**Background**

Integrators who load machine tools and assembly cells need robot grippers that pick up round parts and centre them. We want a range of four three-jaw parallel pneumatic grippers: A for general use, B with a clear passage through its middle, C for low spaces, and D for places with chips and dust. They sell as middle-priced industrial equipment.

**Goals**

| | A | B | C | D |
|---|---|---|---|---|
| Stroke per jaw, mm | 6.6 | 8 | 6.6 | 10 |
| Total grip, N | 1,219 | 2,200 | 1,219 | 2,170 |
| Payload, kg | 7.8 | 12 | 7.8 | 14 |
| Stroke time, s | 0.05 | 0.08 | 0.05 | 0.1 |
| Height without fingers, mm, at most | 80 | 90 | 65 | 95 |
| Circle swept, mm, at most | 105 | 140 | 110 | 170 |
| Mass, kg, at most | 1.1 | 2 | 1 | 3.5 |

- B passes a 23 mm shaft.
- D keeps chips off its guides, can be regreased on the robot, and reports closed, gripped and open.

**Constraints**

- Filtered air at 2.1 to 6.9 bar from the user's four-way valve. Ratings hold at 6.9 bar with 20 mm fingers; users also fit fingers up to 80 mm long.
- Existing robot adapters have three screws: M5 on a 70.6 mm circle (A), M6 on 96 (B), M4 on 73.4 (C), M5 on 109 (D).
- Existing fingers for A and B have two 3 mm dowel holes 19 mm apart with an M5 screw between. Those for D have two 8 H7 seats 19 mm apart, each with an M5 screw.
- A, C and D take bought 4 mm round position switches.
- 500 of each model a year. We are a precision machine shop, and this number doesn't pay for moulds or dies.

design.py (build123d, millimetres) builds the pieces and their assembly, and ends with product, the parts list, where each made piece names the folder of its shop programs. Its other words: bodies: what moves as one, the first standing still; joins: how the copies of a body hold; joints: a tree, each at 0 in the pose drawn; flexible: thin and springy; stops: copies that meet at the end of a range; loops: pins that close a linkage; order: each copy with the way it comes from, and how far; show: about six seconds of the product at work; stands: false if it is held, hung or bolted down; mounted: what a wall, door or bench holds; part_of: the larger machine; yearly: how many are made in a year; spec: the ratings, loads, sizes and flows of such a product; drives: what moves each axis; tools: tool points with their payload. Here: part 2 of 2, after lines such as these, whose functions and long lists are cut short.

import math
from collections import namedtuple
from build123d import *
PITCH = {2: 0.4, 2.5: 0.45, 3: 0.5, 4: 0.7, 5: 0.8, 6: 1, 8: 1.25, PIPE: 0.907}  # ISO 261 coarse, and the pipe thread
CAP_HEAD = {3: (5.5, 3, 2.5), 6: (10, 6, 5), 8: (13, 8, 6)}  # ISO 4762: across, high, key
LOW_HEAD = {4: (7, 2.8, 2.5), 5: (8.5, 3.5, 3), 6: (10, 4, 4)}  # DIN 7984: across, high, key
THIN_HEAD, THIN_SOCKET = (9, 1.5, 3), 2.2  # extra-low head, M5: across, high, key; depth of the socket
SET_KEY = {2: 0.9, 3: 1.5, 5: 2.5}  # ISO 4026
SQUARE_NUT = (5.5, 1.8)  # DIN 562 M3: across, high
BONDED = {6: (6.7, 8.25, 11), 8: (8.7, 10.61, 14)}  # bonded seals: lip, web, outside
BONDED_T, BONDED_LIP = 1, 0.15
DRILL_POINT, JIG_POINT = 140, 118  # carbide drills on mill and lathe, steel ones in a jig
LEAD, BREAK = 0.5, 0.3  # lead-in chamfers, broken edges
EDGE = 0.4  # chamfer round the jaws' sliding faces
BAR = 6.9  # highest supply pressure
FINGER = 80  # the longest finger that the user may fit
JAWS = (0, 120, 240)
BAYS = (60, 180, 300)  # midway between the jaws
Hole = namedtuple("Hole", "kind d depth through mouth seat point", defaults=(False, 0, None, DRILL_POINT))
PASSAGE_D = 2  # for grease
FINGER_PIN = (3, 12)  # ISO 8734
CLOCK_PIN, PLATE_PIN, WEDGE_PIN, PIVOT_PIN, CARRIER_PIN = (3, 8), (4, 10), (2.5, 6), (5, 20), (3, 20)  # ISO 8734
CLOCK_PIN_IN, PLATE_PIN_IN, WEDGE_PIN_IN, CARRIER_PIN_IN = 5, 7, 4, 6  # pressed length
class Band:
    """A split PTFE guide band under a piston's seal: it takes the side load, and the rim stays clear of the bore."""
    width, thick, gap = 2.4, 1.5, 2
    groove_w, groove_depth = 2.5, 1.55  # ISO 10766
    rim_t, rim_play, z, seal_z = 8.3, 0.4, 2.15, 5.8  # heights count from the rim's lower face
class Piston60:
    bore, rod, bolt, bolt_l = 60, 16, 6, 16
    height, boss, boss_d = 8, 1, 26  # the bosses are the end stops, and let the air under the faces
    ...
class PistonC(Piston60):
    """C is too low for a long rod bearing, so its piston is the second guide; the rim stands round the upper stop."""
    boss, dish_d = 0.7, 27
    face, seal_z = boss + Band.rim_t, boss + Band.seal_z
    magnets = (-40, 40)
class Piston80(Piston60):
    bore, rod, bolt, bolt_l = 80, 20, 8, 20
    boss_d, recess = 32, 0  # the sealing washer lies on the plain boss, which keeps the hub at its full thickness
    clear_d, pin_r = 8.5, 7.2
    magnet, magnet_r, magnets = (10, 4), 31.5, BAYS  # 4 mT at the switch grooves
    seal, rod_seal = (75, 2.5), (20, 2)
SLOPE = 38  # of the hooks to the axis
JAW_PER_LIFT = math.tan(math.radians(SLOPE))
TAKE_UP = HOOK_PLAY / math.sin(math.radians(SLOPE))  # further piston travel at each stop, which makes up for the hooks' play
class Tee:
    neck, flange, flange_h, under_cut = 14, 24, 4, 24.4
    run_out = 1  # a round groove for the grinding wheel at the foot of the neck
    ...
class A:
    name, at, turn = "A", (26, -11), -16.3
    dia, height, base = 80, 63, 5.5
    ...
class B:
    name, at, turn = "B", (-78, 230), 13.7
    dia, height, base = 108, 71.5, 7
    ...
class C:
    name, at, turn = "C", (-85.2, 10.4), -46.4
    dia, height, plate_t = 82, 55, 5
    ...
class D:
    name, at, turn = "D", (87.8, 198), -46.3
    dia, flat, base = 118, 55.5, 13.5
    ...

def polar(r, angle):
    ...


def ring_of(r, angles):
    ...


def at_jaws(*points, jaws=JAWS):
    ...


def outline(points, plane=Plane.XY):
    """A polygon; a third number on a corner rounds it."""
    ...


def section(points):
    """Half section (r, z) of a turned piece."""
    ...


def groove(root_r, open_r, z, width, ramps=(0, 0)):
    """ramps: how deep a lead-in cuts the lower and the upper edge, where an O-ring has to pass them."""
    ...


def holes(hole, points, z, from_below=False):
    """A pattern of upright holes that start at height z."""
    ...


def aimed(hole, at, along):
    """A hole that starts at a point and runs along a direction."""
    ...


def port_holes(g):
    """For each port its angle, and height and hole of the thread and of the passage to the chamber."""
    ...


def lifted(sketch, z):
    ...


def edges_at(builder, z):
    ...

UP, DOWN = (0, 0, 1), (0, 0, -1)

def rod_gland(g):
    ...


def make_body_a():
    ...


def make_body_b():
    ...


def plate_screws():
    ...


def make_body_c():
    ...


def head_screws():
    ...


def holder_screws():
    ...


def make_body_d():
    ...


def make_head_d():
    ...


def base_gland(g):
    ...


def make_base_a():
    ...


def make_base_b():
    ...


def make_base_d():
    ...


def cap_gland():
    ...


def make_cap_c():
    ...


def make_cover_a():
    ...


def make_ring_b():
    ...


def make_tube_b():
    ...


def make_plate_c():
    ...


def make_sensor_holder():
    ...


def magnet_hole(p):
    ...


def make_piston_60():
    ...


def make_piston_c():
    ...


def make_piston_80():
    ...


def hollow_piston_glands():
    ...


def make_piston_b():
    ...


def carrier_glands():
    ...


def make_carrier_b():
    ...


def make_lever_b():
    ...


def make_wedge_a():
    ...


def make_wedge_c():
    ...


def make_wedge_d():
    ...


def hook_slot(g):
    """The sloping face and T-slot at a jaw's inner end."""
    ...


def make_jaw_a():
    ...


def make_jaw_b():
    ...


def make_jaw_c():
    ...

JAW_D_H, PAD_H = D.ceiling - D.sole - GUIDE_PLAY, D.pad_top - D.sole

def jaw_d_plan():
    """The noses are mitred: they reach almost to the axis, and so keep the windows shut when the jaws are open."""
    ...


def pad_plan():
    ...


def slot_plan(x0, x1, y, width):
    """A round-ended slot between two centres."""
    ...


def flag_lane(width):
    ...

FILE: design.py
def jaw_grease_ways():
    """A cross hole between the flanks, and into it: a riser from the sole, a way from the hook's floor, one from each top land."""
    crossing, normal = Vector(D.riser_x, 0, D.cross_z), Vector(math.cos(math.radians(SLOPE)), 0, math.sin(math.radians(SLOPE)))
    depth = (crossing - Vector(D.hook.reach, 0, D.wedge_z - D.sole)).dot(normal)
    ways = [*[(D.cross_d, D.guide_w / 2 + LEAD, (D.riser_x, side * D.guide_w / 2, D.cross_z), (0, -side, 0)) for side in (-1, 1)],
            (PASSAGE_D, D.cross_z, (D.riser_x, 0, 0), UP), (PASSAGE_D, depth, tuple(crossing - normal * depth), tuple(normal)),
            *[(PASSAGE_D, JAW_D_H - D.cross_z, (D.riser_x, side * D.land_y, JAW_D_H), DOWN) for side in (-1, 1)]]
    return [(Hole("drill", d, length, point=JIG_POINT), at, along) for d, length, at, along in ways]


def make_jaw_d():
    with BuildPart() as jaw:
        extrude(outline(jaw_d_plan()), JAW_D_H, UP)  # shields the window from below
        chamfer(edges_at(jaw, 0) + edges_at(jaw, JAW_D_H), EDGE)
        extrude(outline(pad_plan()), PAD_H, UP)
        chamfer(edges_at(jaw, PAD_H), BREAK)  # leads the pad into its window
        add(holes(D.finger_screw._replace(seat=(D.bush_d, D.bush_in)), [(x, 0) for x in D.bush_x], PAD_H), mode=Mode.SUBTRACT)
        extrude(flag_lane(D.lane_w), D.lane_depth, UP, mode=Mode.SUBTRACT)  # the switch sees nothing here but the flag
        extrude(flag_lane(D.lane_neck), D.lane_top, UP, mode=Mode.SUBTRACT)
        extrude(lifted(flag_lane(D.lane_w), D.lip_z), D.lane_top - D.lip_z, UP, mode=Mode.SUBTRACT)
        for tool in hook_slot(D):
            add(tool, mode=Mode.SUBTRACT)
        extrude(slot_plan(D.riser_x, D.outlet_x, 0, D.groove_w), D.groove_depth, UP, mode=Mode.SUBTRACT)  # over the outlet all through the stroke
        for hole in jaw_grease_ways():
            add(aimed(*hole), mode=Mode.SUBTRACT)
    return jaw.part


def bush_outside():
    tight, free = (D.bush_d + D.bush_tight) / 2, (D.bush_d - D.bush_free) / 2
    return [(tight - BREAK, 0), (tight, LEAD), (tight, D.bush_in - 0.2), (free, D.bush_in), (free, D.bush_l - LEAD), (free - LEAD, D.bush_l)]


def make_locating_bush():
    with BuildPart() as bush:
        revolve(section(bush_outside() + [(D.bush_bore / 2, D.bush_l), (D.bush_bore / 2, 0)]), Axis.Z)
    return bush.part


# ---------------------------------------------------------------- bought parts
def socket_screw(d, length, head, socket=None):
    across, high, key = head
    tip, edge = min(0.12 * d, 0.6), 0.1 * high
    with BuildPart() as screw:
        revolve(section([(0, -length), (d / 2 - tip, -length), (d / 2, tip - length), (d / 2, 0), (across / 2, 0), (across / 2, high - edge), (across / 2 - edge, high), (0, high)]), Axis.Z)
        with BuildSketch(Plane.XY.offset(high)):
            RegularPolygon(key / 2, 6, major_radius=False)
        extrude(amount=-(socket or 0.55 * high), mode=Mode.SUBTRACT)
    return screw.part


def make_cap_screw(d, length):
    return socket_screw(d, length, CAP_HEAD[d])


def make_low_screw(d, length):
    return socket_screw(d, length, LOW_HEAD[d])


def make_plate_screw():
    return socket_screw(C.screw_thread.d, C.screw_l, THIN_HEAD, THIN_SOCKET)


def make_cover_screw():  # ISO 10642 M3
    across, high, key, r, length = 6.72, 1.86, 2, 1.5, A.cover_screw_l
    with BuildPart() as screw:
        revolve(section([(0, -length), (r - 0.3, -length), (r, 0.3 - length), (r, -high), (across / 2, 0), (0, 0)]), Axis.Z)
        with BuildSketch():
            RegularPolygon(key / 2, 6, major_radius=False)
        extrude(amount=-1.3, mode=Mode.SUBTRACT)
    return screw.part


def make_set_screw(d, length):  # ISO 4026
    r, tip = d / 2, 0.12 * d
    with BuildPart() as screw:
        revolve(section([(0, -length), (r - tip, -length), (r, tip - length), (r, 0), (0, 0)]), Axis.Z)
        with BuildSketch():
            RegularPolygon(SET_KEY[d] / 2, 6, major_radius=False)
        extrude(amount=-0.39 * length, mode=Mode.SUBTRACT)
    return screw.part


def make_flag_nut():
    across, high = SQUARE_NUT
    with BuildPart() as nut:
        with BuildSketch():
            Rectangle(across, across)
            Circle(D.flag_d / 2, mode=Mode.SUBTRACT)
        extrude(amount=high)
    return nut.part


def make_guide_band(bore):
    root = bore / 2 - Band.groove_depth
    with BuildPart() as band:
        revolve(groove(root, root + Band.thick, 0, Band.width), Axis.Z)
        with Locations(Pos(root, 0) * Rot(X=45)):  # the slanted joint
            Box(4 * Band.thick, Band.gap, 3 * Band.width, mode=Mode.SUBTRACT)
    return band.part


def make_dowel(d, length):
    r, lead = d / 2, d / 6
    with BuildPart() as pin:
        revolve(section([(0, 0), (r - lead * math.tan(math.radians(15)), 0), (r, lead), (r, length, 0.08 * d), (0, length)]), Axis.Z)
    return pin.part


def make_o_ring(bore, cord):  # drawn as sold; in its groove it is squeezed 12 % where it slides and 20 % where it stands
    with BuildPart() as ring:
        Torus((bore + cord) / 2, cord / 2)
    return ring.part


def make_magnet(d, height):
    with BuildPart() as magnet:
        Cylinder(d / 2, height, align=(Align.CENTER, Align.CENTER, Align.MIN))
        chamfer(magnet.edges().filter_by(GeomType.CIRCLE), 0.15)
    return magnet.part


def make_washer_ring(size):
    with BuildPart() as ring:
        revolve(groove(BONDED[size][1] / 2, BONDED[size][2] / 2, BONDED_T / 2, BONDED_T), Axis.Z)
    return ring.part


def make_washer_lip(size):
    r, w, t = BONDED[size][0] / 2, BONDED[size][1] / 2 - 0.01, BONDED_T
    near, far = r + (w - r) / 4, r + (w - r) / 2
    with BuildPart() as lip:
        revolve(section([(r, 0.3 * t), (near, -BONDED_LIP), (far, -BONDED_LIP), (w, 0), (w, t), (far, t + BONDED_LIP), (near, t + BONDED_LIP), (r, 0.7 * t)]), Axis.Z)
    return lip.part


def make_circlip():
    lug, back, eye, gap = 7.3, 5.6, 2.5, 8.1
    outer = C.clip_groove / 2
    reach, across = outer - lug + eye, gap / 2 + eye
    turn = math.asin(across / reach)
    with BuildPart() as ring:
        with BuildSketch() as flat:
            Circle(outer + back)
            with Locations((0, -0.2 * back)):
                Circle(outer - 0.8 * back, mode=Mode.SUBTRACT)
            with Locations(Rot(Z=math.degrees(turn)) * Pos(-gap / 4, -outer)):
                Rectangle(2 * eye + gap / 2, 2 * lug)
            mirror(about=Plane.YZ)
            Circle(outer, mode=Mode.INTERSECT)
            Rectangle(gap, 2 * outer, align=(Align.CENTER, Align.MAX), mode=Mode.SUBTRACT)
            fillet(flat.vertices(), 0.2 * back)
            with Locations(*[(side * across, -reach * math.cos(turn)) for side in (-1, 1)]):
                Circle(eye / 2, mode=Mode.SUBTRACT)  # for the pliers
        extrude(amount=C.clip_t)
    return ring.part


# ---------------------------------------------------------------- assembly
def on(g, z=0, angle=0, x=0):
    """A place on gripper g: turned by angle about its axis, x out and z up."""
    return Pos(*g.at) * Rot(Z=g.turn + angle) * Pos(x, 0, z)


def over(g, points, z, upside_down=False):
    return [on(g, z) * Pos(x, y) * Rot(X=180 * upside_down) for x, y in points]


def risen(g):
    """How far the piston stands above its place with closed jaws."""
    return g.drawn / JAW_PER_LIFT


def on_piston(g, z=0, x=0):
    return on(g, g.floor + TAKE_UP + risen(g) + z, g.clocked, x)


def on_jaws(g, z=0, x=0):
    return [on(g, g.sole + z, a, g.drawn + x) for a in JAWS]


def on_flags(z):
    return [place * Pos(D.probe_x - trip, D.probe_y) for place, trip in zip(on_jaws(D, z), D.trips)]


def on_pivots(y):
    return [on(B, B.pivot_z, a, B.pivot_x) * Pos(Y=y) * Rot(X=90) for a in JAWS]


def magnet_places(g):
    p = g.piston
    return [on_piston(g, p.face - magnet_hole(p).depth) * Pos(*at) for at in ring_of(p.magnet_r, p.magnets)]


def washer_place(g):
    return on_piston(g, g.piston.recess - BONDED_T)


def base_screw_places(g):
    return over(g, ring_of(g.screw_r, JAWS), g.screw_hole.seat[1], True)


if __name__ == "__main__":
    jaw_a, jaw_b, jaw_c, jaw_d = make_jaw_a(), make_jaw_b(), make_jaw_c(), make_jaw_d()
    lever, holder, bush = make_lever_b(), make_sensor_holder(), make_locating_bush()
    finger_pin, clock_pin, plate_pin, wedge_pin, pivot_pin = (make_dowel(*size) for size in (FINGER_PIN, CLOCK_PIN, PLATE_PIN, WEDGE_PIN, PIVOT_PIN))
    magnet_6, magnet_10, cover_screw, plate_screw = make_magnet(*Piston60.magnet), make_magnet(*Piston80.magnet), make_cover_screw(), make_plate_screw()
    plug, lock_screw = make_set_screw(D.grease_thread.d, D.plug_l), make_set_screw(D.lock.d, D.lock_l)
    flag, flag_nut = make_set_screw(D.flag_d, D.flag_l), make_flag_nut()
    low_m4, low_m5, bolt_m6 = make_low_screw(A.screw, A.screw_l), make_low_screw(B.screw, B.screw_l), make_low_screw(Piston60.bolt, Piston60.bolt_l)
    ring_screw, head_screw, holder_screw = make_cap_screw(3, B.ring_screw_l), make_cap_screw(6, D.head_screw_l), make_cap_screw(D.holder_thread.d, D.holder_screw_l)
    seal_60, seal_80, seal_16, seal_77 = (make_o_ring(*size) for size in (Piston60.seal, Piston80.seal, Piston60.rod_seal, B.seal))
    washer_ring, washer_lip = make_washer_ring(Piston60.bolt), make_washer_lip(Piston60.bolt)
    assembly = Compound(children=[
        on(A) * make_body_a(),  # Body A-1
        on(B) * make_body_b(),  # Body B-1
        on(C) * make_body_c(),  # Body C-1
        on(D) * make_body_d(),  # Body D-1
        on(D) * make_head_d(),  # Head D-1
        on(A) * make_base_a(),  # Base A-1
        on(B) * make_base_b(),  # Base B-1
        on(C) * make_cap_c(),  # End cap C-1
        on(D) * make_base_d(),  # Base D-1
        on(A, A.height - A.cover_t) * make_cover_a(),  # Cover A-1
        on(B, B.height - B.ring_t) * make_ring_b(),  # Centre ring B-1
        on(B, B.tube_z) * make_tube_b(),  # Centre tube B-1
        on(C, C.top) * make_plate_c(),  # Top plate C-1
        *[on(D, D.table_z - D.holder_h, a, D.holder_at) * holder for a in JAWS],  # Sensor holder
        *[place * jaw_a for place in on_jaws(A)],  # Jaw A
        *[place * jaw_b for place in on_jaws(B)],  # Jaw B
        *[place * jaw_c for place in on_jaws(C)],  # Jaw C
        *[place * jaw_d for place in on_jaws(D)],  # Jaw D
        *[place * finger_pin for g in (A, B) for x in (0, Tee.pin_pitch) for place in on_jaws(g, Tee.height - Tee.pin_hole.depth, g.pin_x + x)],  # Finger dowel
        *[place * bush for x in D.bush_x for place in on_jaws(D, PAD_H - D.bush_in, x)],  # Locating bush
        on(A, A.wedge_z + risen(A), A.clocked) * make_wedge_a(),  # Wedge A-1
        on(C, C.wedge_z + risen(C), C.clocked) * make_wedge_c(),  # Wedge C-1
        on(D, D.wedge_z + risen(D), D.clocked) * make_wedge_d(),  # Wedge D-1
        on_piston(A) * make_piston_60(),  # Piston 60-1
        on_piston(C) * make_piston_c(),  # Piston C-1
        on_piston(D) * make_piston_80(),  # Piston 80-1
        on(B, B.floor) * make_piston_b(),  # Hollow piston B-1
        on(B) * make_carrier_b(),  # Lever carrier B-1
        *[place * Rot(Z=B.swing) * lever for place in on_pivots(B.lever_t / 2)],  # Cam lever B
        *[place * pivot_pin for place in on_pivots(B.lug_w / 2)],  # Pivot pin
        on(B, B.cavity_z - CARRIER_PIN_IN, B.pin_at, B.pin_r) * make_dowel(*CARRIER_PIN),  # Carrier pin-1
        *[on_piston(g, g.piston.height - g.piston.socket + WEDGE_PIN_IN, g.piston.pin_r) * Rot(X=180) * wedge_pin for g in (A, C, D)],  # Wedge pin
        *[on(g, g.base + CLOCK_PIN_IN, g.clock_at, g.dowel_r) * Rot(X=180) * clock_pin for g in (A, B, D)],  # Base pin
        *[place * plate_pin for place in over(C, ring_of(C.pin_r, C.pins), C.top - PLATE_PIN_IN) + over(D, at_jaws(D.pin_at, jaws=D.pins), D.sole - PLATE_PIN_IN)],  # Locating pin
        *[place * magnet_6 for g in (A, C) for place in magnet_places(g)],  # Small magnet
        *[place * magnet_10 for place in magnet_places(D)],  # Large magnet
        *[washer_place(g) * Rot(X=180) * bolt_m6 for g in (A, C)],  # Piston bolt M6
        washer_place(D) * Rot(X=180) * make_cap_screw(Piston80.bolt, Piston80.bolt_l),  # Piston bolt M8-1
        *[washer_place(g) * washer_ring for g in (A, C)],  # Bonded seal M6 ring
        *[washer_place(g) * washer_lip for g in (A, C)],  # Bonded seal M6 lip
        washer_place(D) * make_washer_ring(Piston80.bolt),  # Bonded seal M8 ring-1
        washer_place(D) * make_washer_lip(Piston80.bolt),  # Bonded seal M8 lip-1
        *[on_piston(g, g.piston.seal_z) * seal_60 for g in (A, C)],  # Piston seal 60
        *[place * seal_80 for place in (on(B, B.floor + hollow_piston_glands()[0][2]), on_piston(D, Piston80.seal_z))],  # Piston seal 80
        on_piston(C, PistonC.boss + Band.z) * make_guide_band(C.bore),  # Guide band 60-1
        on(B, B.floor + B.rim_z + Band.z) * make_guide_band(B.bore),  # Guide band 80-1
        *[on(g, rod_gland(g)[2]) * seal_16 for g in (A, C)],  # Rod seal 16
        on(D, rod_gland(D)[2]) * make_o_ring(*Piston80.rod_seal),  # Rod seal 20-1
        on(B, carrier_glands()[1][2]) * make_o_ring(*B.sleeve_seal),  # Sleeve seal-1
        on(B, B.floor + B.inner_seal_z) * make_o_ring(*B.inner_seal),  # Inner piston seal-1
        on(B, B.tube_seal_z) * make_o_ring(*B.tube_seal),  # Tube seal-1
        on(A, base_gland(A)[2]) * make_o_ring(*A.seal),  # Base seal 60-1
        on(C, cap_gland()[2]) * make_o_ring(*C.seal),  # Cap seal-1
        *[place * seal_77 for place in (on(B, base_gland(B)[2]), on(D, base_gland(D)[2]), on(B, carrier_glands()[0][2]))],  # Static seal 80
        on(C, C.clip_z) * make_circlip(),  # Circlip-1
        *[place * low_m4 for place in base_screw_places(A)],  # Base screw M4
        *[place * low_m5 for g in (B, D) for place in base_screw_places(g)],  # Base screw M5
        *[place * plate_screw for place in over(C, plate_screws(), C.height - C.screw_hole.seat[1])],  # Plate screw
        *[place * cover_screw for place in over(A, ring_of(A.cover_screw_r, BAYS), A.height - 0.04)],  # Cover screw
        *[place * ring_screw for place in over(B, ring_of(B.ring_screw_r, BAYS), B.height - B.ring_hole.seat[1])],  # Ring screw
        *[place * head_screw for place in over(D, head_screws(), D.height - D.head_hole.seat[1])],  # Head screw
        *[place * holder_screw for place in over(D, holder_screws(), D.table_z - D.holder_h + D.holder_hole.seat[1], True)],  # Holder screw
        *[on(D, D.grease_z, a, D.table_d / 2 - 0.2) * Rot(Y=90) * plug for a in JAWS],  # Grease plug
        *[on(D, D.table_z - D.holder_h + D.lock_z, a, D.probe_x + D.probe_d / 2 + D.lock_l) * Pos(Y=D.probe_y) * Rot(Y=90) * lock_screw for a in JAWS],  # Lock screw
        *[place * Rot(X=180) * flag for place in on_flags(D.flag_gap)],  # Trip flag
        *[place * flag_nut for place in on_flags(D.lip_z)],  # Flag nut
    ])

# ---------------------------------------------------------------- product
OLIVE, ORANGE, GREY, BRIGHT = "#7b794b anodised aluminium", "#d0862c anodised aluminium", "#8e8e96 anodised aluminium", "#dcdce2 nickel"
AL, AL_HARD, CASE_STEEL = "aluminium 6061-T6", "aluminium 7075-T6", "case-hardening steel 16MnCr5"


def made(name, material, finish):
    return name, {"folder": name.lower().replace(" ", "_"), "material": material, "finish": finish}


def low_screw(d, length):
    return {"bought": f"low-head socket cap screw DIN 7984 M{d}x{length}, 10.9", "material": "steel", "finish": "blackened steel",
            "threads": [{"male": True, "d": d, "pitch": PITCH[d], "from": [0, 0, 0], "to": [0, 0, -length]}]}


def dowel(size):
    return {"bought": f"hardened dowel pin {size[0]} m6 x {size[1]}, steel, ISO 8734", "material": "hardened steel, 60 HRC", "finish": "ground steel"}


def o_ring(size):
    return {"bought": f"ORING {size[0]}x{size[1]}", "material": "rubber NBR", "finish": "black rubber"}


def guide_band(bore):
    return {"bought": f"piston guide band, carbon-filled PTFE, bore {bore}, for a groove {Band.groove_w} x {Band.groove_depth}, ISO 10766", "material": "PTFE", "finish": "black plastic", "flexible": True}


def magnet(size):  # neodymium, poled along its axis
    return {"bought": f"MAGNET {size[0]}x{size[1]}"}


def bonded(size):
    name = f"bonded seal M{size}, {BONDED[size][0]} x {BONDED[size][2]} x {BONDED_T}, nitrile, 400 bar"
    return {f"Bonded seal M{size} ring": {"bought": name, "material": "zinc steel", "finish": "zinc steel"},
            f"Bonded seal M{size} lip": {"bought": name, "material": "rubber", "finish": "black"}}


def copies(name, *numbers):
    return [f"{name}-{n}" for n in numbers]


def spot(place):
    return [round(v, 3) for v in place.position]


def way(g, angle, z=0):
    """The direction of a radius of gripper g."""
    return [round(v, 5) for v in (*polar(1, g.turn + angle), z)]


def push(g):
    """Newtons on the piston at the highest pressure, opening."""
    return round(BAR / 10 * math.pi / 4 * (g.bore ** 2 - (B.tube_d ** 2 if g is B else 0)))


def pull(g):
    """The same, closing: less by the rod or sleeve."""
    return round(BAR / 10 * math.pi / 4 * (g.bore ** 2 - (B.sleeve_d if g is B else g.piston.rod) ** 2))


GRIPPERS = (A, B, C, D)
PISTON = {A: "Piston 60-1", B: "Hollow piston B-1", C: "Piston C-1", D: "Piston 80-1"}
PISTON_SEAL = {A: "Piston seal 60-1", B: "Piston seal 80-1", C: "Piston seal 60-2", D: "Piston seal 80-2"}
GUIDE_BAND = {A: [], B: ["Guide band 80-1"], C: ["Guide band 60-1"], D: []}
ROD_SEAL = {A: "Rod seal 16-1", C: "Rod seal 16-2", D: "Rod seal 20-1"}
WEDGE_PINS = {A: "Wedge pin-1", C: "Wedge pin-2", D: "Wedge pin-3"}
MAGNETS = {A: copies("Small magnet", 1, 2), C: copies("Small magnet", 3, 4), D: copies("Large magnet", 1, 2, 3)}
BOLT = {A: "Piston bolt M6-1", C: "Piston bolt M6-2", D: "Piston bolt M8-1"}
WASHER = {g: [f"Bonded seal M{g.piston.bolt} {part}-{n}" for part in ("ring", "lip")] for g, n in ((A, 1), (C, 2), (D, 1))}
BASE_PIN = {A: "Base pin-1", B: "Base pin-2", D: "Base pin-3"}
BASE_SEAL = {A: "Base seal 60-1", B: "Static seal 80-1", D: "Static seal 80-2"}
BASE_SCREWS = {A: copies("Base screw M4", 1, 2, 3), B: copies("Base screw M5", 1, 2, 3), D: copies("Base screw M5", 4, 5, 6)}
LOCATING_PINS = {C: copies("Locating pin", 1, 2), D: copies("Locating pin", 3, 4)}
NUMBERED = list(enumerate(JAWS, 1))


def locators(g, n):
    """The dowels or bushes in jaw n."""
    return {A: copies("Finger dowel", n, n + 3), B: copies("Finger dowel", n + 6, n + 9), C: [], D: copies("Locating bush", n, n + 3)}[g]


def piston_at(g, share):
    """The value of a piston's joint when it has gone this share of its way between the stops."""
    return round(share * g.lift - risen(g) - (0 if g is B else TAKE_UP), 3)


bodies = {"housings": ["Body A-1"]}
joints, loops, stops, joins = [], [], [], []
for g in GRIPPERS:
    lift, body = f"piston {g.name}", f"Body {g.name}-1"
    spare = 0 if g is B else TAKE_UP * JAW_PER_LIFT  # at each end the hooks' play takes this from the jaws
    bodies[lift] = [PISTON[g], PISTON_SEAL[g], *GUIDE_BAND[g]] + (["Inner piston seal-1"] if g is B else [f"Wedge {g.name}-1", WEDGE_PINS[g], BOLT[g], *WASHER[g], *MAGNETS[g]])
    ends = [piston_at(g, 0), piston_at(g, 1)]
    joints.append({"name": lift, "type": "slide", "on": "housings", "moves": lift, "at": spot(on(g, g.roof)), "axis": UP, "range": ends})
    stops += [{"joint": lift, "at": ends[0], "between": [PISTON[g], "End cap C-1" if g is C else f"Base {g.name}-1"]},
              {"joint": lift, "at": ends[1], "between": [PISTON[g], "Lever carrier B-1" if g is B else body]}]
    for n, a in NUMBERED:
        jaw = f"jaw {g.name}{n}"
        bodies[jaw] = [f"Jaw {g.name}-{n}", *locators(g, n)] + ([f"Trip flag-{n}", f"Flag nut-{n}"] if g is D else [])
        joins += [[pin, f"Jaw {g.name}-{n}", "press"] for pin in locators(g, n)]
        joints.append({"name": jaw, "type": "slide", "on": "housings", "moves": jaw, "at": spot(on(g, g.sole + 2, a, g.jaw_out - 10)), "axis": way(g, a), "range": [-g.drawn - spare, g.stroke - g.drawn + spare]})
        across = way(g, a + 90)
        if g is B:
            crank, pivot = f"lever B{n}", on(B, B.pivot_z, a, B.pivot_x) * Rot(Y=-B.swing)
            bodies[crank] = [f"Cam lever B-{n}"]
            joins.append([f"Pivot pin-{n}", "Lever carrier B-1", "press"])
            joints.append({"name": crank, "type": "hinge", "on": "housings", "moves": crank, "at": spot(pivot), "axis": across, "range": [0, round(2 * B.swing, 2)]})
            loops += [{"between": [lift, crank], "type": "slot", "at": spot(pivot * Pos(X=-B.in_arm)), "axis": across, "along": way(B, a)},
                      {"between": [jaw, crank], "type": "slot", "at": spot(pivot * Pos(Z=B.up_arm)), "axis": across, "along": UP}]
        else:
            hook = on(g, g.wedge_z + risen(g), a, g.hook.reach) * Rot(Y=90 - SLOPE) * Pos(-g.hook.plate / 2, 0, -g.hook.slot / 2)
            loops.append({"between": [jaw, lift], "type": "slot", "at": spot(hook), "axis": across, "along": way(g, a, -1 / JAW_PER_LIFT)})
joins.append(["Carrier pin-1", "Lever carrier B-1", "press"])
joins += [[WEDGE_PINS[g], f"Wedge {g.name}-1", "press"] for g in WEDGE_PINS] + [[BASE_PIN[g], f"Body {g.name}-1", "press"] for g in BASE_PIN]
joins += [[pin, f"Body {g.name}-1", "press"] for g in LOCATING_PINS for pin in LOCATING_PINS[g]] + [[m, PISTON[g], "glue"] for g in MAGNETS for m in MAGNETS[g]]


def put(what, direction=None, travel=70, **more):
    return {"put": [what] if isinstance(what, str) else what, **({"from": direction, "travel": travel} if direction else {}), **more}


def group(name, *steps):
    return {"group": name, "steps": list(steps)}


def fit_piston(g):
    name = f"piston {g.name} set"
    return [group(name, put(PISTON[g]), put(MAGNETS[g], UP, 10), put(PISTON_SEAL[g], UP, 10), *[put(band, DOWN, 10) for band in GUIDE_BAND[g]]), put("@" + name, DOWN, 40),
            put(WASHER[g], DOWN, 30), put(BOLT[g], DOWN, 45)]


def fit_base(g, *seals):
    name = f"base {g.name} set"
    return [put(BASE_PIN[g], DOWN, 15), group(name, put(f"Base {g.name}-1"), *[put(seal, UP, 12) for seal in (BASE_SEAL[g], *seals)]), put("@" + name, DOWN, 25), put(BASE_SCREWS[g], DOWN, 30)]


def fit_wedge(g):
    """The jaws lie in their guides and stand back; the blunt hooks go down into their slots and draw them in."""
    name = f"wedge {g.name} set"
    return [group(name, put(f"Wedge {g.name}-1"), put(WEDGE_PINS[g], DOWN, 10)),
            put("@" + name, UP, 55, aside={f"Jaw {g.name}-{n}": [20 * v for v in way(g, a)] for n, a in NUMBERED})]


def hang_jaw_d(n, a):
    name = f"jaw D{n} set"
    return [group(name, put(f"Jaw D-{n}"), put(locators(D, n), UP, 15), put(f"Flag nut-{n}", way(D, a), 25), put(f"Trip flag-{n}", DOWN, 15)),
            put("@" + name, way(D, a, -1 / JAW_PER_LIFT), 35)]


def fit_holder(n, a):
    name = f"holder {n} set"
    return [group(name, put(f"Sensor holder-{n}"), put(f"Lock screw-{n}", way(D, a), 12)), put("@" + name, DOWN, 30)]


def fit_locators(g):
    return [put([pin for n, _ in NUMBERED for pin in locators(g, n)], UP, 15)]


order = [
    put("Body A-1"), put(ROD_SEAL[A], DOWN, 30), *[put(f"Jaw A-{n}", way(A, a), 45) for n, a in NUMBERED],
    *fit_wedge(A), *fit_locators(A), *fit_piston(A), *fit_base(A), put("Cover A-1", UP, 15), put(copies("Cover screw", 1, 2, 3), UP, 20),

    put("Body B-1", UP), *[put(f"Jaw B-{n}", way(B, a), 45) for n, a in NUMBERED], *fit_locators(B),
    put("Centre ring B-1", UP, 15),  # pushed in against the ring, the jaws have their pockets over the levers
    group("hollow piston set", put(PISTON[B]), put(PISTON_SEAL[B], UP, 45), put(GUIDE_BAND[B], DOWN, 10), put("Inner piston seal-1", DOWN, 12)),
    group("lever set", put("Lever carrier B-1"), put("Carrier pin-1", UP, 15), put("Static seal 80-3", DOWN, 10), put("Sleeve seal-1", DOWN, 10), put("@hollow piston set", DOWN, 30),
          *[step for n, a in NUMBERED for step in (put(f"Cam lever B-{n}", way(B, a), 30), put(f"Pivot pin-{n}", way(B, a - 90), 25))]),
    put("@lever set", DOWN, 70), put(copies("Ring screw", 1, 2, 3), UP, 35), put("Centre tube B-1", DOWN, 75), *fit_base(B, "Tube seal-1"),

    put("Body C-1", UP), put(ROD_SEAL[C], DOWN, 35), *[put(f"Jaw C-{n}", UP, 25) for n, _ in NUMBERED], *fit_wedge(C),
    put(LOCATING_PINS[C], UP, 15), put("Top plate C-1", UP, 15), put(copies("Plate screw", *range(1, 7)), UP, 20),
    *fit_piston(C), group("cap set", put("End cap C-1"), put("Cap seal-1", UP, 10)), put("@cap set", DOWN, 20), put("Circlip-1", DOWN, 15),

    # D is built upside down in its head: held by the rod, the wedge carries the jaws, which slide down its hooks until their noses meet
    put("Head D-1", UP), group("jaws D set", put("Wedge D-1"), put(WEDGE_PINS[D], DOWN, 10), *[step for n, a in NUMBERED for step in hang_jaw_d(n, a)]),
    put("@jaws D set", DOWN, 55),
    group("body D set", put("Body D-1"), put(ROD_SEAL[D], UP, 20), put(LOCATING_PINS[D], UP, 15), *[put(f"Grease plug-{n}", way(D, a), 12) for n, a in NUMBERED]),
    put("@body D set", DOWN, 40), put(copies("Head screw", *range(1, 7)), UP, 45),
    *[step for n, a in NUMBERED for step in fit_holder(n, a)], put(copies("Holder screw", 1, 2, 3), DOWN, 35),
    *fit_piston(D), *fit_base(D),
]


def all_pistons(share):
    return {f"piston {g.name}": piston_at(g, share) for g in GRIPPERS}


def grip(g):
    """Rated newtons at one jaw, at the highest pressure and with 20 mm fingers."""
    return round(g.grip / len(JAWS))


def air_ways(g):
    """From each port to its side of the piston, which stands at the other end."""
    ends = (piston_at(g, 1), piston_at(g, 0))
    return [{"of": "air", "bar": BAR, "in": spot(on(g, z, angle, g.dia / 2 - 3)), "out": spot(on(g, inner_z, angle, g.bore / 2 - 3)),
             "open": {f"piston {g.name}": end}, "bore": 1.5}
            for (angle, ((z, _), (inner_z, _))), end in zip(port_holes(g), ends)]


# Supply: filtered air at 2.1 to 6.9 bar from an outside 4/2 valve, which holds its state at an emergency stop.
# Bores, seals, hooks, levers and guides are greased at assembly. There is no spring: a grip lasts only while the air is held.
# The check valve that is to hold it if the supply fails comes in the box and isn't modelled.
# The lower port of each gripper opens it, the upper one closes it. The switches are the user's; nothing inside is electric.
product = {
    "name": "Three-jaw parallel pneumatic grippers, four models",
    "yearly": 500,
    "pieces": {
        **dict(made(f"Body {g.name}", AL, OLIVE) for g in GRIPPERS),
        **dict(made(f"Base {g.name}", AL, ORANGE) for g in (A, B, D)),
        **dict(made(f"Jaw {g.name}", CASE_STEEL, BRIGHT) for g in GRIPPERS),
        **dict(made(f"Wedge {g.name}", CASE_STEEL, BRIGHT) for g in (A, C, D)),
        **dict([made("Head D", AL, OLIVE), made("End cap C", AL, OLIVE), made("Cover A", "mild steel S235", "#626268 phosphated steel"),
                made("Centre ring B", AL, GREY), made("Centre tube B", "stainless steel 304", "blackened steel"),
                made("Top plate C", AL_HARD, "#ececf0 anodised aluminium"), made("Sensor holder", AL, "#26262a anodised aluminium"),
                made("Locating bush", "stainless steel 420", "stainless steel"), made("Piston 60", AL_HARD, GREY), made("Piston C", AL_HARD, GREY), made("Piston 80", AL_HARD, GREY),
                made("Hollow piston B", "alloy steel 42CrMo4", BRIGHT), made("Lever carrier B", AL_HARD, GREY), made("Cam lever B", CASE_STEEL, "steel")]),
        "Finger dowel": dowel(FINGER_PIN), "Pivot pin": dowel(PIVOT_PIN), "Wedge pin": dowel(WEDGE_PIN), "Base pin": dowel(CLOCK_PIN), "Locating pin": dowel(PLATE_PIN),
        "Carrier pin": dowel(CARRIER_PIN), "Guide band 60": guide_band(C.bore), "Guide band 80": guide_band(B.bore),
        "Small magnet": magnet(Piston60.magnet), "Large magnet": magnet(Piston80.magnet),
        "Piston bolt M6": low_screw(Piston60.bolt, Piston60.bolt_l), "Piston bolt M8": {"bought": f"ISO4762 M8x{Piston80.bolt_l}", "finish": "blackened steel"},
        **bonded(Piston60.bolt), **bonded(Piston80.bolt),
        "Piston seal 60": o_ring(Piston60.seal), "Piston seal 80": o_ring(Piston80.seal), "Rod seal 16": o_ring(Piston60.rod_seal), "Rod seal 20": o_ring(Piston80.rod_seal),
        "Sleeve seal": o_ring(B.sleeve_seal), "Inner piston seal": o_ring(B.inner_seal), "Tube seal": o_ring(B.tube_seal),
        "Base seal 60": o_ring(A.seal), "Cap seal": o_ring(C.seal), "Static seal 80": o_ring(B.seal),
        "Circlip": {"bought": "bore circlip DIN 472 63 x 2, groove 66 x 2.15", "material": "spring steel", "finish": "blackened spring steel", "grams": 12, "flexible": True},
        "Base screw M4": low_screw(A.screw, A.screw_l), "Base screw M5": low_screw(B.screw, B.screw_l),
        "Plate screw": low_screw(C.screw_thread.d, C.screw_l) | {"bought": f"extra-low-head socket screw M5x{C.screw_l}, head {THIN_HEAD[0]} x {THIN_HEAD[1]}, 10.9"},
        "Cover screw": {"bought": f"ISO10642 M3x{A.cover_screw_l}", "finish": "blackened steel"},
        "Ring screw": {"bought": f"ISO4762 M3x{B.ring_screw_l}", "finish": "zinc steel"},
        "Head screw": {"bought": f"ISO4762 M6x{D.head_screw_l}", "finish": "blackened steel"},
        "Holder screw": {"bought": f"ISO4762 M3x{D.holder_screw_l}", "finish": "blackened steel"},
        "Grease plug": {"bought": f"ISO4026 M5x{D.plug_l}", "finish": "blackened steel"},
        "Lock screw": {"bought": f"ISO4026 M2x{D.lock_l}", "finish": "blackened steel"},
        "Trip flag": {"bought": f"ISO4026 M3x{D.flag_l}", "finish": "blackened steel"},
        "Flag nut": {"bought": "thin square nut DIN 562 M3", "material": "steel", "finish": "zinc steel",
                     "threads": [{"male": False, "d": D.flag_d, "pitch": PITCH[D.flag_d], "from": [0, 0, 0], "to": [0, 0, SQUARE_NUT[1]]}]},
    },
    "bodies": bodies, "joins": joins, "joints": joints, "loops": loops, "stops": stops, "order": order,
    "drives": [{"joint": f"piston {g.name}", "by": [f"Body {g.name}-1", PISTON[g]], "rated": pull(g), "peak": push(g), "speed": round(g.lift / g.seconds)} for g in GRIPPERS],
    # At 6.9 bar and with 20 mm fingers a friction of 0.25 holds about four times each payload. The grip falls with the pressure,
    # and by up to a third with 80 mm fingers; the user's payload falls with it.
    "tools": [{"on": f"Jaw {g.name}-1", "at": spot(on(g, g.height + 20)), "payload_kg": g.payload} for g in GRIPPERS],
    "show": [{"move": all_pistons(share), "seconds": 1.2} for share in (1, 0, 1, 0)] + [{"move": {f"piston {g.name}": 0 for g in GRIPPERS}, "seconds": 1}],
    "stands": False, "mounted": ["Base A-1", "Base B-1", "Body C-1", "Base D-1"], "part_of": "robot arm",  # each is bolted to a robot's adapter plate
    "spec": {
        "grams": 6500,
        "flows": [flow for g in GRIPPERS for flow in air_ways(g)],
        "loads": [load for g in GRIPPERS for load in ({"in": f"Body {g.name}-1", "bar": BAR}, {"joint": f"piston {g.name}", "newtons": push(g)},
                                                      {"on": f"Jaw {g.name}-1", "newtons": grip(g), "way": way(g, 0), "at": spot(on(g, g.height + FINGER, 0, g.jaw_out - 10))})],
        "work": [{"drive": f"piston {g.name}", "by": "fluid", "out": f"jaw {g.name}1", "travel": g.stroke, "newtons": grip(g), "rated": push(g)} for g in GRIPPERS],
    },
}
